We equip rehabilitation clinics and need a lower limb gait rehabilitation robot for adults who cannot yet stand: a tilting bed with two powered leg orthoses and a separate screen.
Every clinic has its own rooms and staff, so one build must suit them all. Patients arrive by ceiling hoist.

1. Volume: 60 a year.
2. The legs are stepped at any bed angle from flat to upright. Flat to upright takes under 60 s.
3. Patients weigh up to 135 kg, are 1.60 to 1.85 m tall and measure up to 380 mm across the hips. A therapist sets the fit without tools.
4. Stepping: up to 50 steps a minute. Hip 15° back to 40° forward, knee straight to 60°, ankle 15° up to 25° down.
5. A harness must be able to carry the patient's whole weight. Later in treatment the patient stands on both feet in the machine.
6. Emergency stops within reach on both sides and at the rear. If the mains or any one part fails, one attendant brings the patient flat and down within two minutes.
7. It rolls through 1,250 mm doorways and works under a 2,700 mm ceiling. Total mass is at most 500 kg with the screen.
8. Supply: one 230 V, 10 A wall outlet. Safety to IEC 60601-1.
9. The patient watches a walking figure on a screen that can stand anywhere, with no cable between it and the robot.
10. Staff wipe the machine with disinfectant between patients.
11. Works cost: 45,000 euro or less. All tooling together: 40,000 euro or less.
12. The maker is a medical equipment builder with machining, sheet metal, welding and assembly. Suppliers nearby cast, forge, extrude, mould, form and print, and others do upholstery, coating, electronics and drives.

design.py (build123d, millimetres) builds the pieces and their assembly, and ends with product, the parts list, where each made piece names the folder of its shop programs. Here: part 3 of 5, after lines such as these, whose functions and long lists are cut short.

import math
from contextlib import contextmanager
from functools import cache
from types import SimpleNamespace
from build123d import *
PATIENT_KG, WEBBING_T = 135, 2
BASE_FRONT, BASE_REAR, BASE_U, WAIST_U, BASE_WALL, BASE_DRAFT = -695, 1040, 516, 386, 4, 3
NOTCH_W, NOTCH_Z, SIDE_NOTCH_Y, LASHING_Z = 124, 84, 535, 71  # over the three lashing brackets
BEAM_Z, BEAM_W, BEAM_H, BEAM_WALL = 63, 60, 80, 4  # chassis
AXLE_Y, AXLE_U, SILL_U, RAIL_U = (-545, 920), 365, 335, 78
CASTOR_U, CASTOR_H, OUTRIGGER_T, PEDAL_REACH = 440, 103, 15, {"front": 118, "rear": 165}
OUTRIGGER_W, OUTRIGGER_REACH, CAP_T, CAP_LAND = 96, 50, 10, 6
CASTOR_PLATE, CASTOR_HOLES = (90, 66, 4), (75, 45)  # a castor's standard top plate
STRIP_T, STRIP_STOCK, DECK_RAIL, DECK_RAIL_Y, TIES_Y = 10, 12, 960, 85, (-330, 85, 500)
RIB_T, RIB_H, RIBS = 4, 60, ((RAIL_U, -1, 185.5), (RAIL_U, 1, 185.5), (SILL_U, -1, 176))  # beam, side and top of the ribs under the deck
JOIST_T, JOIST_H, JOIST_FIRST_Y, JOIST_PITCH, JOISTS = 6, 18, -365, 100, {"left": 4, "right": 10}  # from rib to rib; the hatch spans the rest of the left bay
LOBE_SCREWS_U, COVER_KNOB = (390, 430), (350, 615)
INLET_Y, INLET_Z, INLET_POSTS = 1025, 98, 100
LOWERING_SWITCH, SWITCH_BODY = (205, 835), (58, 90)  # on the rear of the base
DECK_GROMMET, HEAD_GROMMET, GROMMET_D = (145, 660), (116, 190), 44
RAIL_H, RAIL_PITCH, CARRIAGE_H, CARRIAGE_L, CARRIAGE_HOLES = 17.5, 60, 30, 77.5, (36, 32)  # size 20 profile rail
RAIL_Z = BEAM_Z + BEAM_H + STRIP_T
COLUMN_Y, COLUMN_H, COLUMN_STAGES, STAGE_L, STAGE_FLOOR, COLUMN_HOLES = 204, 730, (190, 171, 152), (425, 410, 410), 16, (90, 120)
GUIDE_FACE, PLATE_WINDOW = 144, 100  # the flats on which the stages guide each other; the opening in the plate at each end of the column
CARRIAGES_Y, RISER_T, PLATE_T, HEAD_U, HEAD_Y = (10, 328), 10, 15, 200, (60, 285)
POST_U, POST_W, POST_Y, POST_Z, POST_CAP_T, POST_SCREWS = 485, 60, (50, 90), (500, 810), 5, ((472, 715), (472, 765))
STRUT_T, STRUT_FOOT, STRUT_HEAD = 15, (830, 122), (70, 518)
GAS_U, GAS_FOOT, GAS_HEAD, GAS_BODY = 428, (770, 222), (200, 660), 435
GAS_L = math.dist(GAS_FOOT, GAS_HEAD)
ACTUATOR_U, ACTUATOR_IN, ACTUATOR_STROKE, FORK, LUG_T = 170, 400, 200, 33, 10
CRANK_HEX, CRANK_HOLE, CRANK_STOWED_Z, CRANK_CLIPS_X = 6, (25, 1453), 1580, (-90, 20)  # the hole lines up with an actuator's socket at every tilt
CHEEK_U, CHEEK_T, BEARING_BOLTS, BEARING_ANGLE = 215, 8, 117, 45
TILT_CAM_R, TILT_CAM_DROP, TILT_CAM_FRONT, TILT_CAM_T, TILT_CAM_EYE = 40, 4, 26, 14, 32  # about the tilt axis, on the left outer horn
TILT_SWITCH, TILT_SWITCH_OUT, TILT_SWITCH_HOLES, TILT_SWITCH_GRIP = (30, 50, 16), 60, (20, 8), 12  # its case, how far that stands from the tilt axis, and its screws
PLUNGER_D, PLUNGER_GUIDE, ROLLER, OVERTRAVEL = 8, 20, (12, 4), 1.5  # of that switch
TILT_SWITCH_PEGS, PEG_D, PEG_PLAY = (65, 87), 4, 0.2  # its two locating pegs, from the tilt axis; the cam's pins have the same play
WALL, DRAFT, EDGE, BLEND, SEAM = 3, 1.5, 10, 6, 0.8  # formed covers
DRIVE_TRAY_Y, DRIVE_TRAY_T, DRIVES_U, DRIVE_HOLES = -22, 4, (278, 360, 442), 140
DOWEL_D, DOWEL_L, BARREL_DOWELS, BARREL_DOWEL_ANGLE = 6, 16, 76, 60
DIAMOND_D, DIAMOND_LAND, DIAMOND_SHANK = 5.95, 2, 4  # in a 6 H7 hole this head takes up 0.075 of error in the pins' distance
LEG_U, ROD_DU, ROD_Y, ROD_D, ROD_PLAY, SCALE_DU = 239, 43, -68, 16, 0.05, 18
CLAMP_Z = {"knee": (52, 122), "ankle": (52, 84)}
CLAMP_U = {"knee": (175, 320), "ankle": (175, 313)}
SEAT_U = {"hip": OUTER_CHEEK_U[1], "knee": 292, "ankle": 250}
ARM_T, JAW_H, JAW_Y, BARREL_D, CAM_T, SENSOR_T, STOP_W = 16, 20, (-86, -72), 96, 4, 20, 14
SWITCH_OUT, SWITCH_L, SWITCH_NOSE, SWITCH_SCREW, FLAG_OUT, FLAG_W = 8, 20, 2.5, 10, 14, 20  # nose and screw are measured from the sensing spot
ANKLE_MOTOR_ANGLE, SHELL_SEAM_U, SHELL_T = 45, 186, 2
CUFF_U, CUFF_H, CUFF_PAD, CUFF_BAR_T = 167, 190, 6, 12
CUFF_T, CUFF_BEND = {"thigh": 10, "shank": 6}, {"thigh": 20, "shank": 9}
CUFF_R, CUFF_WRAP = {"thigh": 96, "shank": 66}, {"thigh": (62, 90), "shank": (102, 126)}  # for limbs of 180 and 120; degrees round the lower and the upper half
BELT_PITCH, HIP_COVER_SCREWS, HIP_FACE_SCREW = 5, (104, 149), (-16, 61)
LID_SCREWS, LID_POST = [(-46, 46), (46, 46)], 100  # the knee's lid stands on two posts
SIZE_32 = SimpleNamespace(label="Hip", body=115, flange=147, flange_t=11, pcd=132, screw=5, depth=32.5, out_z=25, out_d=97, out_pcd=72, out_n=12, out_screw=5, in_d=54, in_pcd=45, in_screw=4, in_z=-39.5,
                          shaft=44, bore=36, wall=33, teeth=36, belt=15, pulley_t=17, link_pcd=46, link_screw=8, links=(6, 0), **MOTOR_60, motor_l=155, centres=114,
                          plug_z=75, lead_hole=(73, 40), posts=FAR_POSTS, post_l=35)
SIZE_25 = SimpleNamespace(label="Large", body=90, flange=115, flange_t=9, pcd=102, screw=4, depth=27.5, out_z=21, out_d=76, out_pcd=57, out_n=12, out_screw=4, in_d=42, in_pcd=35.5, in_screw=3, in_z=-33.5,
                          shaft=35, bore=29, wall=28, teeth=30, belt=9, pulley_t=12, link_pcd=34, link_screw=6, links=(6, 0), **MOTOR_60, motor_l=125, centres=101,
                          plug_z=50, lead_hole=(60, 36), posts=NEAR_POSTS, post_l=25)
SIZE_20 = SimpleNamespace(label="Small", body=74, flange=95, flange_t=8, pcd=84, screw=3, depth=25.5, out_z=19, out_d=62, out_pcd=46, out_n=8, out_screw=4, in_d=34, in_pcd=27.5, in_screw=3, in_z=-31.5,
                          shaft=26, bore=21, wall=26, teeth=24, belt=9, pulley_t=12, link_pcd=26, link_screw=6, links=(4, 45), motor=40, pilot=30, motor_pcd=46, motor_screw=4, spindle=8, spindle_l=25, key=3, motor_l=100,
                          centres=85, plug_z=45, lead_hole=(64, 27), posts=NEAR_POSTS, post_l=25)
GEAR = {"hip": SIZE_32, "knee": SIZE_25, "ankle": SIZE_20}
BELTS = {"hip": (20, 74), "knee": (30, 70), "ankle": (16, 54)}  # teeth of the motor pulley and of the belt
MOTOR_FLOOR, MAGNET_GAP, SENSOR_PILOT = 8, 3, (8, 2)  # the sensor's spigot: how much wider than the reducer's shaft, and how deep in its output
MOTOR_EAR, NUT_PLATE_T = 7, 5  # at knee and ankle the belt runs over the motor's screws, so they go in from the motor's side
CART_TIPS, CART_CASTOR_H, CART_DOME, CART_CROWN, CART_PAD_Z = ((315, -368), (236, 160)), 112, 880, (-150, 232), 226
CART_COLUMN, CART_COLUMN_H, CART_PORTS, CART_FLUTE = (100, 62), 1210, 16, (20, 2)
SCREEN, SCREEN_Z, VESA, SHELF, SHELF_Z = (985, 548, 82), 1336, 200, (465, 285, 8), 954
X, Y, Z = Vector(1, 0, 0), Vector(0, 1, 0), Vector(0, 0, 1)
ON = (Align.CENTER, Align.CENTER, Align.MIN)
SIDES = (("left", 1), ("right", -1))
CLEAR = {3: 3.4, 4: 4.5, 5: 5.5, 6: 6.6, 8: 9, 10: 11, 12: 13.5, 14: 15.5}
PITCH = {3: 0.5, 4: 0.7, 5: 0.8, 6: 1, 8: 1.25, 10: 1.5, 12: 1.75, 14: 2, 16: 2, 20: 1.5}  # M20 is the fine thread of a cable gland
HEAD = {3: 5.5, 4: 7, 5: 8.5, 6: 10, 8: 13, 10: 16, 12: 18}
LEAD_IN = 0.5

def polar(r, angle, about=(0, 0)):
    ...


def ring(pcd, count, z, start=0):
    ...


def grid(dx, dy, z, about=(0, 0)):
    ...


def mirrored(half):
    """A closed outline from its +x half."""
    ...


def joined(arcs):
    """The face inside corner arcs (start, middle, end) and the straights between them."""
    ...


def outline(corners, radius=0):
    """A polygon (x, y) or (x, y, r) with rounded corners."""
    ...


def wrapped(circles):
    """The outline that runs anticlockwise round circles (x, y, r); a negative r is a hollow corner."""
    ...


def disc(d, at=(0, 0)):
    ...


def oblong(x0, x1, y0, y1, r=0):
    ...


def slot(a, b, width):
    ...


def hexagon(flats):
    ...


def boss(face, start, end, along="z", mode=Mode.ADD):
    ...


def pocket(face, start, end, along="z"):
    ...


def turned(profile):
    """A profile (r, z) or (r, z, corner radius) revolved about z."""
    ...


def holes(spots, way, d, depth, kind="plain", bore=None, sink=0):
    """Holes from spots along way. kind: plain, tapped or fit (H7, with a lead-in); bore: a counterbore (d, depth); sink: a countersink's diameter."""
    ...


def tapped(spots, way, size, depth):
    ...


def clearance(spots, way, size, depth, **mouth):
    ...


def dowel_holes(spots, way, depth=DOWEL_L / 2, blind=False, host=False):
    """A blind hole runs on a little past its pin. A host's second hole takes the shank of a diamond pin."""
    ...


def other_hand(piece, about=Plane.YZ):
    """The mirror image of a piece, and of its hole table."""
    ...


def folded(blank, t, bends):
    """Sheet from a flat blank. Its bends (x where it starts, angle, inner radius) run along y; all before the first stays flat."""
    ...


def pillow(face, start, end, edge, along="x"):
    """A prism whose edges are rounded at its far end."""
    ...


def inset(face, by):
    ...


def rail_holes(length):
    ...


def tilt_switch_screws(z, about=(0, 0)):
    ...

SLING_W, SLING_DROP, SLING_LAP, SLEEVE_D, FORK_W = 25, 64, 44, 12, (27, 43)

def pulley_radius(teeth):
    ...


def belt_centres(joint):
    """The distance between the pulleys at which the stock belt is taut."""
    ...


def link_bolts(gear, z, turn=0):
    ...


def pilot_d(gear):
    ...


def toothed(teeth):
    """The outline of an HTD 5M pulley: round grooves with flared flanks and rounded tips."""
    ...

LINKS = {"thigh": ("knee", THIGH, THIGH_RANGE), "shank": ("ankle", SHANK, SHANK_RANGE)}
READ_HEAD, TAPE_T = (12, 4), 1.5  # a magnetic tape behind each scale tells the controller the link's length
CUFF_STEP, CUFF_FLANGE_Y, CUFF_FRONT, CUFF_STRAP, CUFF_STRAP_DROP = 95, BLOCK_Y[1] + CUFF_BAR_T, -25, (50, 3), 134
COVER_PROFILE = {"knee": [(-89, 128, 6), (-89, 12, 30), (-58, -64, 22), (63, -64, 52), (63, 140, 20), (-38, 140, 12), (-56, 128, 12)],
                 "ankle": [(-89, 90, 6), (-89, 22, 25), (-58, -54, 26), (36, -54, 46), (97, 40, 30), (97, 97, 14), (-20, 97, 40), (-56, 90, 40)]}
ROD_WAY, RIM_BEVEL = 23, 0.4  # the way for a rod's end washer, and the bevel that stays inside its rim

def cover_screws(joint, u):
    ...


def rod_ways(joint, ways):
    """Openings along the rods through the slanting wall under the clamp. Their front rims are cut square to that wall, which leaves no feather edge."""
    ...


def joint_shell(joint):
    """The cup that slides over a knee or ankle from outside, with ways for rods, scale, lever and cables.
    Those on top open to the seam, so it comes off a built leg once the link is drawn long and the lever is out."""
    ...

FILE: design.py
def make_left_knee_cover():
    with BuildPart() as cover:
        joint_shell("knee")
        pocket(outline([(-62, -80), (-52, -30), (0, 0), (70, 34), (70, -80)]), 170, 265, "x")  # the shank's arm and the ankle's cable swing here
        lever = SEAT_U["knee"] + SIZE_25.wall - MOTOR_FLOOR - SIZE_25.motor_l + 33
        pocket(slot((170, belt_centres("knee")), (lever + 8, belt_centres("knee")), 11), 55, 70, "y")  # for the brake's release lever
    return cover.part


def make_right_knee_cover():
    return other_hand(make_left_knee_cover())


def make_left_ankle_cover():
    outer = CLAMP_U["ankle"][1] + SHELL_T
    with BuildPart() as cover:
        joint_shell("ankle")
        boss(slot((-4, -6), (4, 14), 68), outer - 7, outer - SHELL_T, "x")
        pocket(slot((-4, -6), (4, 14), 64), outer - 5, outer, "x")
    return cover.part


def make_right_ankle_cover():
    return other_hand(make_left_ankle_cover())


def joint_lid(joint):
    profile, inner = outline(COVER_PROFILE[joint]), CLAMP_U[joint][0] - SHELL_T
    add(pillow(profile, SHELL_SEAM_U, inner, 5))
    add(pillow(inset(profile, SHELL_T), SHELL_SEAM_U + 1, inner + SHELL_T, 5 - SHELL_T), mode=Mode.SUBTRACT)
    rod_ways(joint, [disc(ROD_WAY, (LEG_U - ROD_DU, ROD_Y))])


def make_left_knee_lid():
    inner = CLAMP_U["knee"][0] - SHELL_T
    with BuildPart() as lid:
        joint_lid("knee")
        add(pillow(disc(84), inner + 1, inner - 3, 2))
        pocket(disc(62), inner - 3, inner - 1, "x")
        boss([disc(10, p) for p in LID_SCREWS], inner + 1, SEAT_U["knee"] - LID_POST, "x")
        clearance([(inner, *p) for p in LID_SCREWS], X, 4, SEAT_U["knee"] - LID_POST - inner)
    return lid.part


def make_right_knee_lid():
    return other_hand(make_left_knee_lid())


def make_left_ankle_lid():
    with BuildPart() as lid:
        joint_lid("ankle")
        clearance(cover_screws("ankle", CLAMP_U["ankle"][0] - SHELL_T), X, 4, SHELL_T)
        pocket(disc(46), 165, 180, "x")
        motor, end = Rot(0, 0, ANKLE_MOTOR_ANGLE) * Pos(belt_centres("ankle"), 0), SEAT_U["ankle"] + SIZE_20.wall - MOTOR_FLOOR - SIZE_20.motor_l - 1
        for by, mode in ((0, Mode.ADD), (SHELL_T, Mode.SUBTRACT)):  # a cap over the motor's end
            add(pillow(motor * oblong(by - 24, 24 - by, by - 24, 24 - by, 12 - by), CLAMP_U["ankle"][0] + by, end - SHELL_T + by, 3 - by), mode=mode)
    return lid.part


def make_right_ankle_lid():
    return other_hand(make_left_ankle_lid())


# ================================================================ Screen cart
def cart_tips():
    return [(s * x, y) for x, y in CART_TIPS for s in (-1, 1)]


def cart_dome(by=0):
    return Pos(0, CART_CROWN[0], CART_CROWN[1] - CART_DOME) * Rot(0, 90, 0) * Solid.make_sphere(CART_DOME - by)


CART_FOOT_T, CART_RIM, TIE_T, EYE_D, EYE_H, HUB_D, HUB_Z = 13, (7, 3), 6, 30, 10, 64, (92, 194)
CART_SOLE_Z = CART_CASTOR_H + EYE_H


def cart_plan():
    (fx, fy), (rx, ry) = CART_TIPS
    half = [(fx, fy, 33), (332, -62, -150), (rx, ry, 30)]
    return wrapped([*half, (0, 345, -262), *[(-x, y, r) for x, y, r in reversed(half)], (0, -390, -243)])


def cart_block():
    """The foot with its arch still solid: a dome with a raised rim."""
    width, height = CART_RIM
    extrude(Pos(0, 0, CART_SOLE_Z) * cart_plan(), amount=150, taper=2)
    add(cart_dome(-height), mode=Mode.INTERSECT)
    with BuildPart() as dish:
        extrude(Pos(0, 0, CART_SOLE_Z + 120) * inset(cart_plan(), width), amount=120, dir=-Z, taper=2)
        add(cart_dome(), mode=Mode.SUBTRACT)
        fillet(dish.faces().filter_by(GeomType.SPHERE).edges(), 3 * height)
    add(dish.part, mode=Mode.SUBTRACT)


def cart_casting(stock=0):
    """The arch, its castor bosses and the column's pad; stock: what is left on the pad to be milled."""
    cart_block()
    add(cart_dome(CART_FOOT_T), mode=Mode.SUBTRACT)
    add([Pos(x, y, CART_SOLE_Z) * Solid.make_cone(12, 13.5, 18) & cart_dome(2) for x, y in cart_tips()])
    add(Pos(0, 0, HUB_Z[1]) * Rot(0, 0, 45) * Solid.make_cone(HUB_D / 2 - 2, HUB_D / 2 - 1, 19))
    extrude(Pos(0, 0, CART_PAD_Z - 14) * cart_column_outline(-3), amount=14 + stock, taper=2)


def make_cart_foot():
    with BuildPart() as foot:
        cart_casting()
        clearance([(s * CART_PORTS, 0, CART_PAD_Z) for s in (-1, 1)], -Z, 8, CART_PAD_Z - HUB_Z[1])
        tapped([(x, y, CART_SOLE_Z) for x, y in cart_tips()], Z, 10, 12)
    return foot.part


def make_cart_hub():
    with BuildPart() as hub:
        boss(disc(HUB_D), *HUB_Z)
        clearance([(s * CART_PORTS, 0, HUB_Z[0]) for s in (-1, 1)], Z, 8, HUB_Z[1] - HUB_Z[0])
    return hub.part


def cart_tie(tip):
    end = math.hypot(*tip) - EYE_D / 2
    with BuildPart() as tie:
        boss(outline([(HUB_D / 2, HUB_Z[0] + 2), (end, CART_CASTOR_H + 0.5), (end, CART_SOLE_Z - 0.5), (end - 80, HUB_Z[0] + 62, 120), (HUB_D / 2, HUB_Z[0] + 58)]), -TIE_T / 2, TIE_T / 2)
    return tie.part


def make_long_cart_tie():
    return cart_tie(CART_TIPS[0])


def make_short_cart_tie():
    return cart_tie(CART_TIPS[1])


def make_tie_eye():
    with BuildPart() as eye:
        Cylinder(EYE_D / 2, EYE_H, align=ON)
        clearance([(0, 0, EYE_H)], -Z, 10, EYE_H)
    return eye.part


def cart_column_outline(by=0):
    w, d = CART_COLUMN
    return oblong(by - w / 2, w / 2 - by, by - d / 2, d / 2 - by, 27 - by)


CART_SCREWS_Z = (SCREEN_Z - 70, SCREEN_Z + 70, SHELF_Z - 42, SHELF_Z - 72)
SHELF_BRACKET_T, SHELF_BEND = 6, 10


def make_cart_column():
    with BuildPart() as column:  # an extrusion with a web, two screw ports and a thick front wall
        boss(cart_column_outline(), 0, CART_COLUMN_H)
        pocket([oblong(s * (CART_COLUMN[0] / 2 - CART_FLUTE[1]), s * 60, -CART_FLUTE[0] / 2, CART_FLUTE[0] / 2, 0.5) for s in (-1, 1)], 0, CART_COLUMN_H)
        web = oblong(-60, 60, -2, 2).fuse(*(disc(15, (s * CART_PORTS, 0)) for s in (-1, 1)))
        pocket(list(cart_column_outline(4).cut(web, oblong(-20, 20, -40, 7 - CART_COLUMN[1] / 2, 2)).faces()), 0, CART_COLUMN_H)
        tapped([(s * CART_PORTS, 0, 0) for s in (-1, 1)], Z, 8, 22)
        tapped([(s * 12, -CART_COLUMN[1] / 2, z - CART_PAD_Z) for s in (-1, 1) for z in CART_SCREWS_Z], Y, 5, 7)
    return column.part


def make_column_cap():
    with BuildPart() as cap:
        boss(cart_column_outline(), 0, 3)
    return cap.part


def make_screen_plate():
    with BuildPart() as plate:  # VESA 200 x 200
        boss(oblong(-115, 115, -115, 115, 10), 0, 5)
        pocket([disc(CLEAR[6], p[:2]) for p in grid(VESA, VESA, 0)] + [oblong(s * 34, s * 94, -78, 78, 14) for s in (-1, 1)], 0, 5)
        clearance([(s * 12, z - SCREEN_Z, 5) for s in (-1, 1) for z in CART_SCREWS_Z[:2]], -Z, 5, 5, sink=11.2)
    return plate.part


def make_shelf_bracket():
    fold = SHELF_Z - 2 - SHELF_BRACKET_T - SHELF_BEND  # flat: x runs up the column, then forward under the glass
    with BuildPart() as bracket:
        blank = outline([(fold - 70, -24, 4), (fold - 28, -24, 4), (fold - 20, -60, 2), (fold + 120, -60, 10), (fold + 120, 60, 10), (fold - 20, 60, 2), (fold - 28, 24, 4), (fold - 70, 24, 4)])
        folded(blank.cut(*(disc(CLEAR[5], (z, s * 12)) for s in (-1, 1) for z in CART_SCREWS_Z[2:])), SHELF_BRACKET_T, [(fold, 90, SHELF_BEND)])
    return bracket.part


def make_shelf_pad():
    with BuildPart() as pad:
        boss(oblong(-55, 55, -48, 48, 6), 0, 2)
    return pad.part


# ================================================================ Bought parts, modelled to their outer sizes
def shank(d, length):
    return [(d / 2, 0.6 * PITCH.get(d, 1) - length), (d / 2 - 0.6 * PITCH.get(d, 1), -length), (0, -length)]


KEY = {3: 2.5, 4: 3, 5: 4, 6: 5, 8: 6, 10: 8, 12: 10}


def make_cap_screw(d, length):
    with BuildPart() as screw:
        turned([(0, d), (HEAD[d] / 2 - 0.1 * d, d), (HEAD[d] / 2, 0.9 * d), (HEAD[d] / 2, 0), (d / 2, 0), *shank(d, length)])
        pocket(hexagon(KEY[d]), 0.45 * d, d)
    return screw.part


FLATS = {3: 5.5, 4: 7, 8: 13, 14: 21}


def make_hexagon_screw(d, length):
    with BuildPart() as screw:
        turned([(0, 0), (d / 2, 0), *shank(d, length)])
        boss(hexagon(FLATS[d]), 0, round(0.63 * d, 1))
    return screw.part


def make_button_screw(d, length):
    r, h = {3: 2.85, 4: 3.8, 5: 4.75, 6: 5.25}[d], 0.55 * d
    with BuildPart() as screw:
        turned([(0, h), (0.42 * r, h), (0.9 * r, 0.4 * h), (r, 0.15 * h), (r, 0), (d / 2, 0), *shank(d, length)])
        pocket(hexagon({3: 2, 4: 2.5, 5: 3, 6: 4}[d]), 0.35 * h, h)
    return screw.part


def make_countersunk_screw(d, length):
    with BuildPart() as screw:
        turned([(0, 0), (1.12 * d, 0), (d / 2, -0.62 * d), *shank(d, length)])
        pocket(hexagon(0.6 * d), -0.4 * d, 0)
    return screw.part


def make_set_screw(d, length):
    with BuildPart() as screw:
        turned([(0, 0), (d / 2, 0), *shank(d, length)])
        pocket(hexagon(d / 2), -0.45 * d, 0)
    return screw.part


def make_tapping_screw(d, length):
    with BuildPart() as screw:
        turned([(0, 2.8), (2.4, 2.8), (3.75, 1.6), (3.75, 0), (d / 2, 0), (d / 2, 2.5 - length), (0, -length)])
        pocket([oblong(-2, 2, -0.4, 0.4), oblong(-0.4, 0.4, -2, 2)], 1.2, 2.8)
    return screw.part


def make_shoulder_screw(d, length):
    thread, tail = d - 2, {8: 9.5, 12: 14}[d]
    with BuildPart() as screw:
        turned([(0, 0.7 * d), (0.7 * d, 0.7 * d), (0.76 * d, 0.64 * d), (0.76 * d, 0), (d / 2 - 0.02, 0), (d / 2 - 0.02, -length), (thread / 2, -length), *shank(thread, length + tail)])
        pocket(hexagon(d / 2), 0.25 * d, 0.7 * d)
    return screw.part


def make_standoff(d, length):
    with BuildPart() as post:
        boss(hexagon({3: 5.5, 4: 7, 5: 8}[d]), 0, length)
        boss(disc(d), -standoff_stud(d), 0)
        tapped([(0, 0, length)], -Z, d, min(2.2 * d, length - 3))
    return post.part


def standoff_stud(d):
    return 6 if d < 5 else 8


def make_tube(inner, outer, length):
    with BuildPart() as tube:
        turned([(inner / 2, 0), (outer / 2, 0), (outer / 2, length), (inner / 2, length)])
    return tube.part


def make_flanged_bush():
    with BuildPart() as bush:
        turned([(6.02, 1), (10, 1), (10, 0), (7.02, 0), (7.02, -8), (6.02, -8)])
    return bush.part


def make_nut(d):
    with BuildPart() as nut:
        boss(hexagon(FLATS[d]), 0, 0.8 * d)
        pocket(disc(d), 0, d)
    return nut.part


def make_lock_nut(d):
    steel, height = {8: (6.8, 9.2), 14: (12.8, 17)}[d]
    with BuildPart() as nut:
        turned([(d / 2, steel), (0.47 * FLATS[d], steel), (0.4 * FLATS[d], height), (d / 2, height)])
        boss(hexagon(FLATS[d]).cut(disc(d)), 0, steel)
    return nut.part


def make_dowel(length=DOWEL_L):
    r = DOWEL_D / 2
    with BuildPart() as pin:
        turned([(0, 0), (r - 0.6, 0), (r, 0.6), (r, length - 0.6), (r - 0.6, length), (0, length)])
    return pin.part


def make_diamond_pin():
    head, foot, half = DIAMOND_D / 2, DIAMOND_SHANK / 2 + 0.008, DOWEL_L / 2
    land, waist = DIAMOND_LAND / 2, head - 0.7
    tip = math.sqrt(head ** 2 - land ** 2) * waist / (waist - land)
    with BuildPart() as pin:  # the head seats on its shoulder, bears on two lands across y, and is relieved along x
        turned([(0, 1), (foot - 0.4, 1), (foot, 1.4), (foot, half), (head, half), (head, DOWEL_L - 0.6), (head - 0.6, DOWEL_L), (0, DOWEL_L)])
        pocket(disc(2 * DOWEL_D) - outline([(waist, 0), (0, tip), (-waist, 0), (0, -tip)]), half + 1, DOWEL_L)
    return pin.part


def make_tee_nut():
    with BuildPart() as nut:
        turned([(0, 0), (9.5, 0), (9.5, -1.3), (3.85, -1.3), (3.85, -12), (0, -12)])
        tapped([(0, 0, 0)], -Z, 6, 12)
    return nut.part


def make_insert():
    with BuildPart() as insert:
        turned([(0, 1), (4, 1), (4, 0), (2.85, 0), (2.85, -BASE_WALL), (0, -BASE_WALL)])
        tapped([(0, 0, 1)], -Z, 4, BASE_WALL + 1)
    return insert.part


def make_e_clip():
    with BuildPart() as clip:
        boss(disc(20).cut(disc(10), outline([(0, -4.1), (6, -4.1), (12, -8), (12, 8), (6, 4.1), (0, 4.1)])), 0, 1.2)
    return clip.part


def make_magnet():
    with BuildPart() as magnet:
        Cylinder(3, 3, align=ON)
    return magnet.part


def make_castor_stem(stem, length):
    with BuildPart() as mount:
        turned([(0, length), (stem / 2, length), (stem / 2, 0), (9, 0), (9, -6), (6, -6), (6, -26), (0, -26)])
        boss(hexagon(22), -6, 0)
    return mount.part


def make_castor_plate(cam_along):
    w, l, t = CASTOR_PLATE
    with BuildPart() as mount:
        turned([(0, 0), (14, 0), (14, -6), (6, -6), (6, -26 - CASTOR_NECK), (0, -26 - CASTOR_NECK)])
        boss(oblong(-w / 2, w / 2, -l / 2, l / 2, 7).cut(*(disc(CLEAR[8], p[:2]) for p in grid(*CASTOR_HOLES, 0))), -t, 0)
        boss(oblong(-12, 12, -12, 12, 3), -6 - CASTOR_NECK, -6)  # the head that holds the central brake's cam
        pocket(Pos(0, -6 - CASTOR_NECK / 2) * hexagon(CASTOR_HEX + 0.1), -12, 12, cam_along)
    return mount.part


def make_castor_pedal(reach):
    z = -6 - CASTOR_NECK / 2
    with BuildPart() as pedal:
        boss(outline([(-10, z - 5, 4), (reach - 40, z - 3), (reach - 40, z + 3), (-10, z + 5, 4)]), -15, 15, "y")
        boss(outline([(reach - 44, z - 3), (reach - 36, z - 10, 3), (reach, z + 2, 3), (reach, z + 13, 4), (reach - 44, z + 3)]), -21, 21, "y")
        pocket(oblong(-20, 16, -12, 12), z - 6, z + 6)
        boss(Pos(0, z) * hexagon(CASTOR_HEX), -12, 12, "y")  # the cam's shaft
    return pedal.part


CASTOR_TRAIL, CASTOR_NECK, CASTOR_HEX, GRUB_ANGLES, GRUB_Z = 22, 12, 7, (45, 165), 33


def make_castor_hood(height, wheel, neck):
    axle, top = (CASTOR_TRAIL, wheel / 2 - height), -6 - neck
    with BuildPart() as hood:
        boss(wrapped([(*axle, wheel / 2 - 4), (14, top - 14, 8), (-8, top - 14, 8)]), -9, 9, "y")
        turned([(0, top), (15, top), (16, top - 2), (16, top - 8), (9, top - 11), (9, top - 28), (0, top - 28)])
        if not neck:
            boss(outline([(14, -16), (58, -20), (58, -15), (14, -12)]), -9, 9, "y")  # brake pedal
        boss(disc(16, axle), -27, 27, "y")
        for s in (-1, 1):
            boss(disc(wheel - 18, axle), s * 24, s * 28, "y")
        pocket(disc(12.1), top - 20.5, top + 1)
    return hood.part


def make_castor_wheel(wheel):
    with BuildPart() as tyre:
        turned([(8.1, 0), (wheel / 2, 0, 3), (wheel / 2, 17, 4), (wheel / 2 - 8.5, 17), (wheel / 2 - 8.5, 13.5), (8.1, 13.5)])
    return tyre.part


def rail_section(grow):
    return outline(mirrored([(10 + grow, -grow), (10 + grow, 6), (7.3 + grow, 8.5), (7.3 + grow, 11), (10 + grow, 13.5 - grow), (10 + grow, RAIL_H + grow)]))


def make_rail(length):
    with BuildPart() as rail:
        boss(rail_section(0), -length / 2, length / 2, "x")
        holes([(x, 0, RAIL_H) for x in rail_holes(length)], -Z, 6, RAIL_H, bore=(9.5, 8.5))
    return rail.part


def make_carriage():
    with BuildPart() as block:
        boss(oblong(-22, 22, 4.6, CARRIAGE_H), -25.25, 25.25, "x")
        boss(oblong(-21.5, 21.5, 4.6, CARRIAGE_H - 1), -CARRIAGE_L / 2, CARRIAGE_L / 2, "x")
        pocket(rail_section(0.05), -40, 40, "x")
        tapped(grid(*CARRIAGE_HOLES, CARRIAGE_H), -Z, 5, 6)
    return block.part


def make_column_stage(k):
    w, length = COLUMN_STAGES[k], STAGE_L[k]
    with BuildPart() as stage:
        boss(oblong(-w / 2, w / 2, -w / 2, w / 2, (w - GUIDE_FACE) / 2), 0, length)
        room = COLUMN_STAGES[k + 1] / 2 + 0.1 if k < 2 else w / 2 - 4
        pocket(oblong(-room, room, -room, room, room - GUIDE_FACE / 2), (STAGE_FLOOR, 0, 0)[k], (length, length, length - 20)[k])
        if k == 0:
            tapped(grid(*COLUMN_HOLES, 0), Z, 10, STAGE_FLOOR)
            boss(disc(18, (-30, 110)).cut(Pos(-30, 110) * hexagon(CRANK_HEX + 0.1)), w / 2, w / 2 + 8, "y")  # socket for the hand crank
        if k == 2:
            tapped(grid(*COLUMN_HOLES, length), -Z, 10, 20)
    return stage.part


def make_actuator_housing():
    with BuildPart() as housing:
        boss(slot((0, 0), (0, 20), 32), -16, 16, "y")
        boss(wrapped([(0, 0, 33), (-60, 0, 33)]), 26, 81)
        boss(disc(50), 81, ACTUATOR_IN - 34)
        boss(disc(60, (-60, 0)), 81, 196)
        boss(disc(18, (0, 53)), 28, 40, "x")  # socket for the hand crank
        pocket(Pos(0, 53) * hexagon(CRANK_HEX + 0.1), 30, 40, "x")
        pocket(disc(30.1), 90, ACTUATOR_IN)
        pocket(disc(12.1), -20, 20, "y")
    return housing.part


def make_actuator_rod():
    with BuildPart() as ram:
        boss(disc(30), 100, ACTUATOR_IN + 15)
        pocket(disc(12.1, (0, ACTUATOR_IN)), -20, 20, "y")
    return ram.part


def make_gas_cylinder():
    with BuildPart() as tube:
        boss(slot((0, 0), (0, 18), 16), -5, 5, "y")
        turned([(0, 22), (11, 22, 3), (11, GAS_BODY, 3), (5.05, GAS_BODY), (5.05, 240), (0, 240)])
        pocket(disc(8.1), -6, 6, "y")
    return tube.part


def make_gas_rod():
    with BuildPart() as ram:
        boss(slot((0, GAS_L - 14), (0, GAS_L), 16), -5, 5, "y")
        boss(disc(9.9), GAS_BODY - 100, GAS_L - 16)
        pocket(disc(8.1, (0, GAS_L)), -6, 6, "y")
    return ram.part


def make_bearing_housing():
    with BuildPart() as housing:  # UCFL206
        boss(wrapped([(-BEARING_BOLTS / 2, 0, 15.5), (0, 0, 40), (BEARING_BOLTS / 2, 0, 15.5), (0, 0, 40)]), 0, 14)
        turned([(0, 14), (39, 14), (36, 31), (0, 31)])
        pocket([disc(39.8), *(disc(16, (s * BEARING_BOLTS / 2, 0)) for s in (-1, 1))], 0, 31)
    return housing.part


def make_bearing_collar():
    with BuildPart() as collar:
        turned([(15, 0), (19.85, 0), (19.85, 38), (15, 38)])
        for angle in GRUB_ANGLES:
            tapped([(*polar(19.85, angle), GRUB_Z)], -Vector(*polar(1, angle)), 6, 6)
    return collar.part


def make_grommet(wall):
    r = GROMMET_D / 2
    with BuildPart() as grommet:
        turned([(r - 4, 3, 1), (r + 4, 3, 2), (r + 4, 0), (r, 0), (r, -wall), (r + 3, -wall), (r + 1, -wall - 3), (r - 4, -wall - 3, 1)])
    return grommet.part


def make_gland():
    with BuildPart() as gland:
        turned([(4, 26), (9, 26), (11.5, 21), (11.5, 0), (10, 0), (10, -8), (7, -8), (7, 12), (4, 16)])
        for z in ((0, 4), (8, 19)):
            boss(hexagon(24).cut(disc(20)), *z)
    return gland.part


def make_reducer_housing(gear):
    with BuildPart() as case:
        turned([(gear.shaft / 2 + 0.05, -gear.depth), (gear.body / 2 - 0.5, -gear.depth), (gear.body / 2 - 0.01, 0.5 - gear.depth), (gear.body / 2 - 0.01, 0), (gear.flange / 2, 0), (gear.flange / 2, gear.flange_t),
                (gear.body / 2, gear.flange_t), (gear.body / 2, gear.out_z - 1), (gear.out_d / 2 + 0.05, gear.out_z - 1), (gear.out_d / 2 + 0.05, 2.25), (gear.shaft / 2 + 0.05, 2.25)])
        pocket([disc(gear.screw + 0.5, p[:2]) for p in ring(gear.pcd, 12, 0)], 0, gear.flange_t)
    return case.part


def make_reducer_output(gear):
    with BuildPart() as output:
        turned([(gear.shaft / 2 + 0.05, 2.3), (gear.out_d / 2, 2.3), (gear.out_d / 2, gear.out_z), (gear.shaft / 2 + 0.05, gear.out_z)])
        pocket(disc(pilot_d(gear)), gear.out_z - SENSOR_PILOT[1] - 0.5, gear.out_z)  # H7 pilot
        tapped(ring(gear.out_pcd, gear.out_n, gear.out_z), -Z, gear.out_screw, 2 * gear.out_screw - 2)
    return output.part


def make_reducer_input(gear):
    with BuildPart() as shaft:
        turned([(gear.bore / 2, gear.in_z), (gear.in_d / 2, gear.in_z), (gear.in_d / 2, -gear.depth - 0.4), (gear.shaft / 2, -gear.depth - 0.4), (gear.shaft / 2, gear.out_z + 1), (gear.bore / 2, gear.out_z + 1)])
        tapped(ring(gear.in_pcd, 6, gear.in_z), Z, gear.in_screw, 1.5 * gear.in_screw)
    return shaft.part


def sensor_grip(gear):
    """What the sensor's flange leaves under the heads of its screws."""
    return 11 if gear.out_screw == 4 else 14


def make_torque_sensor(gear):
    spigot, end, hub = pilot_d(gear) / 2 - 0.01, -CAM_T - SENSOR_PILOT[1], gear.link_pcd / 2 + gear.link_screw - 1
    with BuildPart() as sensor:  # its spigot passes through the cam into the reducer's pilot
        turned([(5.05, 0), (gear.shaft / 2 + 1, 0), (gear.shaft / 2 + 1, end), (spigot - LEAD_IN, end), (spigot, end + LEAD_IN), (spigot, 0), (gear.out_d / 2, 0),
                (gear.out_d / 2, SENSOR_T - 1), (hub, SENSOR_T - 1), (hub, SENSOR_T), (5.05, SENSOR_T)])
        clearance(ring(gear.out_pcd, gear.out_n, SENSOR_T), -Z, gear.out_screw, SENSOR_T, bore=(HEAD[gear.out_screw] + 0.6, SENSOR_T - sensor_grip(gear)))
        tapped(link_bolts(gear, SENSOR_T), -Z, gear.link_screw, 14)
        dowel_holes(ring(gear.link_pcd, 2, SENSOR_T, 90), -Z, host=True)
    return sensor.part


def make_servo_case(gear):
    half = gear.motor / 2
    with BuildPart() as case:
        boss(oblong(-half, half, -half, half, 4.5), 0, 10)
        boss(oblong(-half, half, -half, half, 0.36 * half), 10, gear.motor_l - 22)
        add(pillow(oblong(1 - half, half - 1, 1 - half, half - 1, 0.5 * half), gear.motor_l - 22, gear.motor_l, 3, "z"))  # encoder cap
        boss(oblong(-10, 10, half - 2, half + 14, 2), gear.plug_z - 11, gear.plug_z + 11)  # keyed socket
        boss(disc(gear.pilot), -3, 0)
        pocket(disc(gear.spindle + 0.1), -3, 40)
        if gear is not SIZE_20:  # the lever that releases the brake by hand
            boss([oblong(-2, 2, half - 2, half + 38), disc(9, (0, half + 40))], gear.motor_l - 36, gear.motor_l - 30)
        if gear is SIZE_32:
            tapped(ring(gear.motor_pcd, 4, 0, 45), Z, gear.motor_screw, 9)
        else:  # plain holes, and flutes along the corners for the key
            edge = gear.motor_pcd / math.sqrt(8) - gear.motor_screw - 0.5
            pocket([oblong(a * edge, a * 50, b * edge, b * 50, gear.motor_screw + 0.5) for a in (-1, 1) for b in (-1, 1)], MOTOR_EAR, gear.motor_l)
            clearance(ring(gear.motor_pcd, 4, 0, 45), Z, gear.motor_screw, MOTOR_EAR)
    return case.part


def make_servo_shaft(gear):
    with BuildPart() as shaft:
        boss(disc(gear.spindle - 0.02), -gear.spindle_l, 39)
        boss(oblong(0, gear.spindle / 2 + 0.4 * gear.key, -gear.key / 2, gear.key / 2), -gear.spindle_l, -10)  # key
    return shaft.part


def make_motor_pulley(joint):
    gear, teeth = GEAR[joint], BELTS[joint][0]
    r, half = pulley_radius(teeth), gear.belt / 2 + 0.5
    with BuildPart() as pulley:
        boss(toothed(teeth), -half, half)
        for s in (-1, 1):
            boss(disc(2 * r + 6), s * half, s * (half + 1))
        pocket([disc(gear.spindle), oblong(0, gear.spindle / 2 + 0.4 * gear.key + 0.3, -gear.key / 2, gear.key / 2)], -half - 1, half + 1)
        tapped([(-r - 1, 0, 0)], X, 4, r + 2 - gear.spindle / 2)
    return pulley.part


def make_belt(joint):
    (small, count), c, half = BELTS[joint], belt_centres(joint), GEAR[joint].belt / 2
    r1, r2 = GEAR[joint].teeth * BELT_PITCH / math.tau, small * BELT_PITCH / math.tau
    lean = math.asin((r1 - r2) / c)
    wrap, run = r1 * (math.pi / 2 + lean), c * math.cos(lean)

    def tooth(s, root=1.14):
        if s <= wrap:
            return polar(r1 - root, 180 - math.degrees(s / r1))
        if s <= wrap + run:
            return polar(s - wrap, -math.degrees(lean), polar(r1 - root, 90 - math.degrees(lean)))
        return polar(r2 - root, 90 - math.degrees(lean + (s - wrap - run) / r2), (c, 0))

    upper = [tooth(k * BELT_PITCH) for k in range(count // 2 + 1)]
    with BuildPart() as belt:
        boss(wrapped([(0, 0, r1 + 1.17), (c, 0, r2 + 1.17)]), -half, half)
        pocket(wrapped([(0, 0, r1 - 0.55), (c, 0, r2 - 0.55)]).cut(*(disc(3, p) for p in upper + [(x, -y) for x, y in upper[1:-1]])), -half, half)
    return belt.part


def make_limit_switch():
    with BuildPart() as switch:
        boss(oblong(-4, 4, -SWITCH_NOSE, SWITCH_L - SWITCH_NOSE, 1), 0, 5)
        pocket(disc(4), 4.8, 5)  # sensing face
        clearance([(0, SWITCH_SCREW, 5)], -Z, 3, 5, sink=6.8)
    return switch.part


def make_length_sensor():
    w, t = READ_HEAD
    with BuildPart() as head:  # it reads the tape above its screw
        boss(oblong(-w / 2, w / 2, -6, 16, 1), 0, t)
        clearance([(0, 0, t)], -Z, 3, t, sink=6.8)
    return head.part


def make_length_tape(link):
    joint, _, (shortest, longest) = LINKS[link]
    middle = sum(CLAMP_Z[joint]) / 2
    with BuildPart() as tape:
        boss(oblong(-5, 5, middle - longest + 2, middle - shortest + 20), -TAPE_T, 0)
    return tape.part


def make_clamp_lever():
    with BuildPart() as lever:
        turned([(0, 20), (7, 20, 2), (7, 4), (5, 4), (5, 0), (3, 0), *shank(6, 25)])
        boss(wrapped([(3, 15, 4), (60, 30, 3)]), -3.5, 3.5, "y")
    return lever.part


def make_cuff_strap(link):
    (width, t), r, wrap, back = CUFF_STRAP, CUFF_R[link], CUFF_WRAP[link][0], CUFF_R[link] + CUFF_T[link]
    corner = lambda x, y: (Vector(x, y),) * 3
    cuff = joined([corner(back, CUFF_FRONT), tuple(Vector(*polar(back, wrap * f)) for f in (0, 0.5, 1)), corner(*polar(r - CUFF_PAD, wrap)), corner(r - CUFF_PAD, CUFF_FRONT)])
    with BuildPart() as strap:
        boss(inset(cuff, -t), -width / 2, width / 2)
        pocket(cuff, -width / 2, width / 2)
    return strap.part


def make_knob(d, stem, stud):
    with BuildPart() as knob:
        turned([(0, stem + 0.7 * d), (d / 2, stem + 0.7 * d, 4), (d / 2, stem + 0.2 * d, 2), (8, stem), (8, 0), (4, 0), *shank(8, stud)])
        pocket([disc(0.3 * d, p[:2]) for p in ring(1.18 * d, 6, 0)], stem, stem + d)
    return knob.part


def make_stop_head(d, stem):
    with BuildPart() as button:
        turned([(0, 0.85 * d), (0.3 * d, 0.85 * d, 0.3 * d), (d / 2, 0.62 * d, 0.2 * d), (d / 2, 0.36 * d, 0.1 * d), (15, 0.22 * d), (15, 0), (11, 0), (11, -stem), (0, -stem)])
        boss(disc(0.14 * d), 0.8 * d, 0.85 * d + 1)  # indicator pip
    return button.part


def make_stop_plate(size, t=2):
    with BuildPart() as plate:
        boss(oblong(-size / 2, size / 2, -size / 2, size / 2, 6).cut(disc(22.5)), 0, t)
    return plate.part


def make_stop_contacts():
    with BuildPart() as block:
        boss(disc(30), -8, 0)
        boss(oblong(-20, 20, -15, 15, 2), -40, -8)
        tapped([(0, 0, 0)], -Z, 22, 17)
    return block.part


def make_lowering_switch_head():
    with BuildPart() as head:  # a collar guards its grip against feet
        boss(oblong(-32, 32, -32, 32, 6), 0, 6)
        boss([disc(60).cut(disc(54)), slot((0, -16), (0, 16), 10)], 6, 26)
        boss(disc(22), -20, 0)
    return head.part


def make_lowering_switch_contacts():
    w, depth = SWITCH_BODY
    with BuildPart() as block:
        boss(disc(44), -10, 0)
        boss(oblong(-w / 2, w / 2, -w / 2, w / 2, 6), -depth, -10)
        tapped([(0, 0, 0)], -Z, 22, 18)
    return block.part


def make_tilt_switch_case():
    """Drawn about the tilt axis, as is its plunger."""
    (w, length, t), nose = TILT_SWITCH, TILT_SWITCH_OUT
    with BuildPart() as case:
        boss(oblong(-w / 2, w / 2, nose, nose + length, 2), 0, t)
        boss([disc(PEG_D, (0, r)) for r in TILT_SWITCH_PEGS], -3, 0)
        chamfer(case.edges().group_by(Axis.Z)[0], LEAD_IN)
        pocket(disc(PLUNGER_D + 0.1, (0, t / 2)), nose, nose + PLUNGER_GUIDE + OVERTRAVEL, "y")
        clearance(tilt_switch_screws(t), -Z, 4, t, bore=(8, t - TILT_SWITCH_GRIP))
    return case.part

def make_tilt_switch_plunger():
    (d, w), middle = ROLLER, TILT_SWITCH[2] / 2
    axle = TILT_CAM_R + d / 2
    with BuildPart() as plunger:  # in one with its roller
        boss(disc(PLUNGER_D, (0, middle)), axle - 2, TILT_SWITCH_OUT + PLUNGER_GUIDE, "y")
        boss(disc(d, (0, axle)), middle - w / 2, middle + w / 2)
    return plunger.part


def make_crank_hole_plug():
    r = CRANK_HOLE[0] / 2
    with BuildPart() as plug:
        turned([(0, 1.6), (r + 2.5, 1.6, 1), (r + 2.5, 0), (r - 0.05, 0), (r - 0.05, -WALL), (r + 0.4, -WALL), (r - 0.8, -WALL - 4), (r - 1.6, -WALL - 4), (r - 1.2, 0), (0, 0)])
    return plug.part


def make_hand_crank():
    with BuildPart() as crank:
        boss(hexagon(CRANK_HEX), -140, -126, "x")
        boss(disc(8), -126, 60, "x")
        boss(slot((0, 0), (-80, 0), 14), 60, 66, "x")
        boss(disc(16, (-80, 0)), 66, 136, "x")
    return crank.part


def make_crank_clip():
    with BuildPart() as clip:
        boss(outline(mirrored([(12, -10), (12, -8), (5.2, -8), (5.2, 4)])).cut(disc(8), oblong(-3.6, 3.6, 0, 5)), -10, 10, "x")
    return clip.part


def make_case(size, spots, thread=4):
    """An electrical unit in a ribbed case, tapped in its base."""
    w, l, h = size
    with BuildPart() as case:
        boss(oblong(-w / 2, w / 2, -l / 2, l / 2, 3), 0, h)
        pocket([oblong(x - 2, x + 2, 20 - l / 2, l / 2 - 10) for x in range(-40, 41, 16) if abs(x) < w / 2 - 8], h - 1.5, h)
        pocket(oblong(8 - w / 2, w / 2 - 8, -l / 2, 15 - l / 2), h / 2, h)  # terminals
        tapped(spots, Z, thread, 5)
    return case.part


def make_transformer():
    with BuildPart() as toroid:
        turned([(0, 0), (88, 0, 14), (88, 92, 22), (30, 92, 10), (22, 70), (0, 70)])
        tapped([(0, 0, 0)], Z, 8, 25)
    return toroid.part


def make_hand_control():
    with BuildPart() as pendant:  # keys: up, down, tilt, flat, flat and down in one, reset; a key switch that locks them
        add(pillow(oblong(-30, 30, -85, 85, 14), 3, 25, 5, "z"))
        boss([disc(16, (x, y)) for x in (-13, 13) for y in (20, 42, 64)] + [disc(20, (0, -55))], 25, 27)
    return pendant.part


def make_hand_control_clip():
    with BuildPart() as clip:
        boss(oblong(-33, 33, 0, 20, 1.4).cut(oblong(-30, 30, 3, 30)), -25, 5, "y")
    return clip.part


def make_servo_drive():
    with BuildPart() as drive:
        boss(oblong(-75, 75, -38, 38, 4), 0, 3)
        boss(oblong(-62, 62, -38, 38, 2), 3, 30)
        boss([oblong(-56, -46, -30, 30), oblong(46, 56, -30, 5), oblong(46, 56, 10, 30)], 30, 36)  # keyed sockets
        pocket([disc(4.5, (s * DRIVE_HOLES / 2, 0)) for s in (-1, 1)], 0, 3)
    return drive.part


def make_inlet():
    with BuildPart() as inlet:
        boss([oblong(-15.5, 15.5, -25.75, 25.75, 2), slot((-20, 0), (20, 0), 10)], 0, 3)
        boss(oblong(-13.75, 13.75, -23.75, 23.75, 2), -24, 0)
        boss(oblong(-9, 9, 8, 20), 3, 6)
        pocket(oblong(-12, 12, -22, -6, 3), -13, 3)
        pocket([disc(3.4, (s * 20, 0)) for s in (-1, 1)], 0, 3)
    return inlet.part


def make_buckle():
    bar, half = SLEEVE_D - WEBBING_T, SLING_W / 2 + 1.5
    with BuildPart() as buckle:  # the patient's harness is threaded through its two lower slots
        boss(disc(bar - 0.1), -half, half, "y")
        boss(oblong(-half - 6, half + 6, -42, 5, 5).cut(oblong(-half, half, -12, 10), oblong(-half, half, -24, -18), oblong(-half, half, -36, -30)), -3, 3, "x")
    return buckle.part


def make_display():
    w, h, t = SCREEN
    with BuildPart() as display:
        add(pillow(oblong(-w / 2, w / 2, -h / 2, h / 2, 10), t, t - 26, 9, "z"))
        extrude(Pos(0, 0, t - 26) * oblong(-330, 330, -220, 220, 80), amount=26 - t, taper=45)
        boss([outline([(0, 2 - h / 2), (0, -2 - h / 2), (s * (w / 2 - 60), -12 - h / 2, 200), (s * (w / 2 - 14), -9 - h / 2, 5), (s * (w / 2 - 14), 2 - h / 2)]) for s in (-1, 1)], t - 22, t - 10)  # lip
        pocket(oblong(22 - w / 2, w / 2 - 22, 36 - h / 2, h / 2 - 22), t - 3, t)
        tapped(grid(VESA, VESA, 0), Z, 6, 10)
    return display.part


def make_display_panel():
    w, h, t = SCREEN
    with BuildPart() as panel:
        boss(oblong(23.5 - w / 2, w / 2 - 23.5, 37.5 - h / 2, h / 2 - 23.5), t - 3, t - 1)
    return panel.part


def make_shelf():
    w, d, t = SHELF
    with BuildPart() as glass:
        boss(outline(mirrored([(53, -56, 26), (53, 0, 3), (w / 2, 0, 12), (w / 2, -d, 45)])), 0, t)
    return glass.part


def make_keyboard():
    with BuildPart() as keyboard:
        boss(outline([(-48, 0), (48, 0), (48, 30, 2), (-48, 6, 2)]), -65, 65, "x")
        add([Pos(x, y, 18 + y / 4) * Rot(14, 0, 0) * Solid.make_box(16, 16, 4, Plane((-8, -8, -2))) for x in range(-50, 51, 20) for y in range(-30, 31, 20)])
    return keyboard.part


def make_mouse():
    with BuildPart() as mouse:
        add(pillow(oblong(-30, 30, -52, 52, 28), 0, 32, 24, "z"))
    return mouse.part


def make_floor_socket():
    with BuildPart() as socket:
        turned([(0, 0), (88, 0, 5), (88, 62, 10), (0, 62)])
        boss(disc(36, (30, 0)), 62, 112)  # with the mains plug in it
        pocket(disc(40, (-36, 0)), 46, 62)  # for the screen's plug
    return socket.part


# ================================================================ Assembly
PLACES, BOUGHT, BODIES, STEPS = {}, {}, {"base": []}, [[]]
JOINS, JOINTS, COUPLES, FOLLOWERS, LOOPS, STOPS, DRIVES, TOOLS, BESIDE, CABLES = ([] for _ in range(10))


def frame(origin=(0, 0, 0), z=Z, x=None):
    return (Plane(origin, z_dir=z) if x is None else Plane(origin, x_dir=x, z_dir=z)).location


def point(where, p=(0, 0, 0)):
    return (where * Pos(*p)).position


def heading(where, v):
    return point(where, v) - where.position


def numbers(v):
    return [round(c, 6) + 0 for c in v]


def sideways(side, span, y=0, z=0):
    """The frame of a plate drawn in (y, z) that fills a span of u."""
    return frame((span[0] if side > 0 else -span[1], y, z), X, Y)


def upright(side, span, x=0, z=0):
    """The frame of a plate drawn in (u, z) that fills a span of y."""
    return frame((x, span[side > 0], z), Y * -side, X * side)


def buy(name, sold_as, model, *sizes, **more):
    BOUGHT.setdefault(name, (model, sizes, {"bought": sold_as, **more}))
    return name


def place(piece, where, body):
    PLACES.setdefault(piece, []).append(where)
    BODIES.setdefault(body, []).append(name := f"{piece}-{len(PLACES[piece])}")
    return name


def step(names, way=None, travel=60, **how):
    STEPS[-1].append({"put": names, **({"from": numbers(way), "travel": travel} if way is not None and STEPS[-1] else {}), **how})


def put(piece, where, body, way=None, travel=60, join=(), **how):
    """Places one copy, which comes from a direction; join: (copy, how) pairs."""
    step([name := place(piece, where, body)], way, travel, **how)
    JOINS.extend([name, other, kind] for other, kind in join)
    return name


@contextmanager
def group(name, way=None, travel=60, **how):
    STEPS.append([])
    yield
    steps = STEPS.pop()
    STEPS[-1].append({"group": name, "steps": steps})
    step(["@" + name], way, travel, **how)


FASTENERS = {"Cap": ("ISO4762 M", make_cap_screw), "Button": ("ISO7380 M", make_button_screw), "Countersunk": ("ISO10642 M", make_countersunk_screw),
             "Set": ("ISO4026 M", make_set_screw), "Hexagon": ("ISO4017 M", make_hexagon_screw), "Tapping": ("TAPPING ", make_tapping_screw)}


def screws(kind, d, length, where, spots, out, body, deep=4, then=None, lock="thread lock"):
    standard, model = FASTENERS[kind]
    lock = f" with {lock}" * (kind == "Cap" and length <= 2 * d)
    piece = buy(f"{kind} screw {standard[-1].strip()}{d}x{length}{lock}", f"{standard}{d}x{length}", model, d, length, **({"finish": "zinc steel"} if kind == "Button" else {}))
    names = [place(piece, where * frame(p, out), body) for p in spots]
    if then:
        step(names, path=[numbers(heading(where, out) * (length + deep)), then])
    else:
        step(names, heading(where, out), length + deep)
    return names


def standoffs(d, length, where, spots, out, body):
    piece = buy(f"Standoff M{d}x{length}", f"hexagon standoff, male and female, M{d} x {length}", make_standoff, d, length, material="brass C360", finish="nickel",
                threads=[thread(True, d, (0, 0, 0), (0, 0, -standoff_stud(d)))])
    step([place(piece, where * frame(p, out), body) for p in spots], heading(where, out), 10)


def washers(d, outer, t, where, spots, out, body):
    piece = buy(f"Washer {d}x{outer}", f"large washer {d + 0.4} x {outer} x {t}", make_tube, d + 0.4, outer, t, material="stainless steel 304", finish="stainless steel")
    step(names := [place(piece, where * frame(p, out), body) for p in spots], heading(where, out), 45)
    return names


def lock_nuts(d, where, spots, out, body):
    step([place(buy(f"Lock nut M{d}", f"ISO7040 M{d}", make_lock_nut, d), where * frame(p, out), body) for p in spots], heading(where, out), 2 * d)


def dowels(where, spots, host, body):
    """A round pin that locates and a diamond pin that clocks, relieved towards the round one. Both are driven down into host; spots: their lower ends."""
    first, second = (Vector(p) for p in spots)
    diamond = buy("Diamond pin", f"diamond locating pin {DOWEL_D} x {DOWEL_L - 1}, hardened, press-fit shank {DIAMOND_SHANK} p6, head {DIAMOND_D} with {DIAMOND_LAND} mm lands", make_diamond_pin, material="alloy steel 42CrMo4", finish="bright steel")
    for pin, at in ((buy("Dowel pin", f"ISO2338 {DOWEL_D}x{DOWEL_L}", make_dowel), Pos(first)), (diamond, frame(second, Z, second - first))):
        put(pin, where * at, body, heading(where, Z), 30, [(host, "press")])


def reamed_dowels(where, spots, length, host, body):
    """Two round pins in holes that are reamed through both pieces at assembly; spots: their lower ends."""
    pin = buy("Dowel pin" if length == DOWEL_L else "Long dowel pin", f"ISO2338 {DOWEL_D}x{length}", make_dowel, length)
    for p in spots:
        put(pin, where * Pos(*p), body, heading(where, Z), length + 14, [(host, "press")])


def earth_tag(at, out, body):
    put(buy("Earth tag", "earth tag with a toothed 4.3 eye", make_tube, 4.3, 9, 1, material="copper", finish="tin"), frame(at, out), body, out, 10)


def thread(male, d, start, end):
    return {"male": male, "d": d, "pitch": PITCH.get(d, 1), "from": numbers(start), "to": numbers(end)}


def shoulder_screw(d, length, at, out, body, **how):
    tail = {8: 9.5, 12: 14}[d]
    piece = buy(f"Shoulder screw {d}x{length}", f"shoulder screw ISO 7379, {d} x {length}, M{d - 2}", make_shoulder_screw, d, length, material="alloy steel 42CrMo4", finish="blackened steel",
                threads=[thread(True, d - 2, (0, 0, -length), (0, 0, -length - tail))])
    return put(piece, frame(at, out), body, out, length + tail + 2, **how)


def joint(name, kind, on, moves, at, axis, span=None, **more):
    JOINTS.append({"name": name, "type": kind, "on": on, "moves": moves, "at": numbers(at), "axis": numbers(axis), **({"range": numbers(span)} if span else {}), **more})


def loop(between, at):
    LOOPS.append({"between": between, "at": numbers(at), "axis": [1, 0, 0]})


def castor(name, where, swivel, pedal=None):
    """A castor of the base is bolted on by its top plate, which aims its brake's pedal (end, turn) out of the skirt; a front one bears 170 kg with the heaviest patient."""
    cart = pedal is None
    height, wheel, neck = (CART_CASTOR_H, 90, 0) if cart else (CASTOR_H, 75, CASTOR_NECK)
    kind, sold = ("Cart castor", "twin-wheel castor 90 with brake, M10 stem, 60 kg") if cart else ("Base castor", "heavy twin-wheel machine castor 75, central total lock with pedal, top plate 90 x 66, 250 kg")
    steel = dict(material="mild steel S235", finish="zinc steel")
    if cart:
        mount = buy(kind + " stem", sold, make_castor_stem, 10, 20, **steel, threads=[thread(True, 10, (0, 0, 0), (0, 0, 20))])
    else:
        end, turn = pedal
        mount = buy(f"{end.capitalize()} castor plate", sold, make_castor_plate, "y" if end == "front" else "x", **steel)
    hood = buy(kind + " hood", sold, make_castor_hood, height, wheel, neck, material="PA6", finish="white plastic" if cart else "black plastic", grams=200 if cart else 350)
    tyre = buy(kind + " wheel", sold, make_castor_wheel, wheel, material="PA6", finish="grey plastic" if cart else "#2b2b2d plastic", grams=80)
    names = [place(mount, where, "base"), place(hood, where * swivel, name), *(place(tyre, where * swivel * frame((CASTOR_TRAIL, s * 10, wheel / 2 - height), Y * s), name + " wheels") for s in (-1, 1))]
    if cart:
        BESIDE.extend(names[1:])
    else:
        names.append(place(buy(f"{end.capitalize()} castor pedal", sold, make_castor_pedal, PEDAL_REACH[end], material="aluminium A380", finish="grey paint"), where * Rot(0, 0, turn), "base"))
    step(names, -Z, 30)
    if not cart:
        screws("Cap", 8, 16, where, grid(*CASTOR_HOLES, -CASTOR_PLATE[2]), -Z, "base")
    joint(name, "hinge", "base", name, where.position, Z)
    joint(name + " wheels", "hinge", name, name + " wheels", point(where * swivel, (CASTOR_TRAIL, 0, wheel / 2 - height)), heading(where * swivel, Y))


def rail(piece, length, where, body, carriages, on_from):
    """A rail with its screws; its carriages (x, body) run on from one end."""
    sold = "profile rail and carriage 20, standard, 17.8 kN"
    put(buy(piece, sold, make_rail, length, material="bearing steel 100Cr6", finish="ground steel", grams=round(2.2 * length)), where, body, heading(where, Z), 30)
    screws("Cap", 5, 16, where, [(x, 0, RAIL_H - 8.5) for x in rail_holes(length)], Z, body)
    block = buy("Rail carriage", sold, make_carriage, material="bearing steel 100Cr6", finish="ground steel", grams=300)
    return [put(block, where * Pos(x, 0, 0), rider, heading(where, X * on_from), length / 2 - on_from * x + 45) for x, rider in carriages]


def stop_button(seat, wall, size, body, base=0):
    kind, sold = ("Stop button", "emergency stop button 22 mm, 70 mm head, 2 NC, with raised base") if base else ("Rear stop button", "emergency stop button 22 mm, 40 mm head, 2 NC")
    out, stem = heading(seat, Z), base + 20
    if base:
        put(buy(kind + " base", sold, make_stop_plate, size, base, material="ABS", finish="black plastic", grams=25), seat, body, out, 10)
    put(buy(kind + " plate", sold, make_stop_plate, size, material="ABS", finish="yellow plastic" if base else "black plastic", grams=6), seat * Pos(0, 0, base), body, out, 10)
    put(buy(kind + " head", sold, make_stop_head, size, stem, material="PC", finish="#d5281b plastic", grams=45, threads=[thread(True, 22, (0, 0, -base), (0, 0, -stem))]), seat * Pos(0, 0, base + 2), body, out, stem + 5)
    put(buy(kind + " contacts", sold, make_stop_contacts, material="PA6", finish="black plastic", grams=40), seat * Pos(0, 0, -wall), body, -out, 18)


def grommet(piece, wall, where, body, host):
    put(buy(piece, f"open grommet for a {GROMMET_D} hole in a {wall} mm wall", make_grommet, wall, material="rubber EPDM", finish="black rubber"), where, body, Z, wall + 8, [(host, "snap")])


WORLD = Location()


def build_chassis():
    middle, pad = BEAM_Z + BEAM_H / 2, CASTOR_H + OUTRIGGER_T
    long_beam = lambda u, *way: put("Long beam", Pos(u, sum(AXLE_Y) / 2, middle), "base", *way)
    # The two middle beams are welded up with their ties and strips first; the rails' seats are milled on that narrow frame in one set-up.
    beams = {-RAIL_U: long_beam(-RAIL_U)}
    ties = [put("Beam tie", Pos(0, y, BEAM_Z + BEAM_W / 2 + 2), "base", X, 20, [(beams[-RAIL_U], "weld")]) for y in TIES_Y]
    beams[RAIL_U] = long_beam(RAIL_U, X, 20, [(tie, "weld") for tie in ties])
    for _, s in SIDES:
        put("Rail strip", frame((s * RAIL_U, DECK_RAIL_Y, BEAM_Z + BEAM_H), Z, Y), "base", Z, 20, [(beams[s * RAIL_U], "weld")])
    front = put("Cross beam", Pos(0, AXLE_Y[0], middle), "base", -Y, 20, [(beam, "weld") for beam in beams.values()])
    beams.update({u: long_beam(u, Y, 20, [(front, "weld")]) for u in (-SILL_U, SILL_U)})
    put("Front lashing bracket", Pos(0, AXLE_Y[0] - BEAM_H / 2, LASHING_Z) * Rot(0, 0, -90), "base", -Y, 20, [(front, "weld")])
    rear = put("Cross beam", Pos(0, AXLE_Y[1], middle), "base", Y, 20, [(beam, "weld") for beam in beams.values()])
    put("Inlet box", Pos(0, 0, INLET_Z), "base", Y, 20, [(rear, "weld")])
    bushes = []
    for side, s in SIDES:
        put("Side lashing bracket", frame((s * (SILL_U + BEAM_W / 2), SIDE_NOTCH_Y, LASHING_Z), Z, X * s), "base", X * s, 20, [(beams[s * SILL_U], "weld")])
        ribs = [put("Deck rib", Pos(s * (u + face * (BEAM_W + RIB_T) / 2), DECK_RAIL_Y, top), "base", Z, 30, [(beams[s * u], "weld")]) for u, face, top in RIBS]
        for k in range(JOISTS[side]):
            put("Deck joist", frame((0, JOIST_FIRST_Y + k * JOIST_PITCH, 0), Y * -s, X * s), "base", Z, 30, [(rib, "weld") for rib in ribs[1:]])
        put("Cover boss", Pos(s * COVER_KNOB[0], COVER_KNOB[1], BEAM_Z + BEAM_H), "base", Z, 20, [(beams[s * SILL_U], "weld")])
        # Each cap has a 4 mm fillet all round its beam, and each outrigger one of 7 mm above and below.
        caps = [put("Beam cap", sideways(s, (AXLE_U, AXLE_U + CAP_T), y, middle), "base", X * s, 20, [(beam, "weld"), (beams[s * SILL_U], "weld")]) for y, beam in zip(AXLE_Y, (front, rear))]
        ahead, behind = (put("Outrigger", frame((s * CASTOR_U, y, CASTOR_H), Z, X * s), "base", X * s, 20, [(cap, "weld")]) for y, cap in zip(AXLE_Y, caps))
        put("Lobe block", Pos(s * sum(LOBE_SCREWS_U) / 2, AXLE_Y[0], pad), "base", Z, 20, [(ahead, "weld")])
        span = (POST_U - 8 - STRUT_T, POST_U - 8)
        bushes.append((sideways(s, span, *STRUT_FOOT), put("Strut lug", sideways(s, span, *STRUT_FOOT), "base", Z, 30, [(behind, "weld")])))
        put("Gas spring lug", sideways(s, (GAS_U - 6 - LUG_T, GAS_U - 6), *GAS_FOOT), "base", Z, 20, [(behind, "weld")])
    for where, lug in bushes:
        put(strut_bush(), where, "base", X, 17, [(lug, "press")])
    for side, s in SIDES:
        for end, y in zip(("front", "rear"), AXLE_Y):
            castor(f"{side} {end} castor", Pos(s * CASTOR_U, y, CASTOR_H), Rot(0, 0, 90), (end, 90 - 90 * s * (y < 0)))
        rail("Deck rail", DECK_RAIL, frame((s * RAIL_U, DECK_RAIL_Y, RAIL_Z), Z, Y), "base", [(y - DECK_RAIL_Y, "sled") for y in CARRIAGES_Y], 1)


def strut_bush():
    return buy("Strut bush", "wrapped bush 12 x 14 x 15", make_tube, 12.02, 14.04, STRUT_T, material="phosphor bronze", finish="bronze", grams=5)
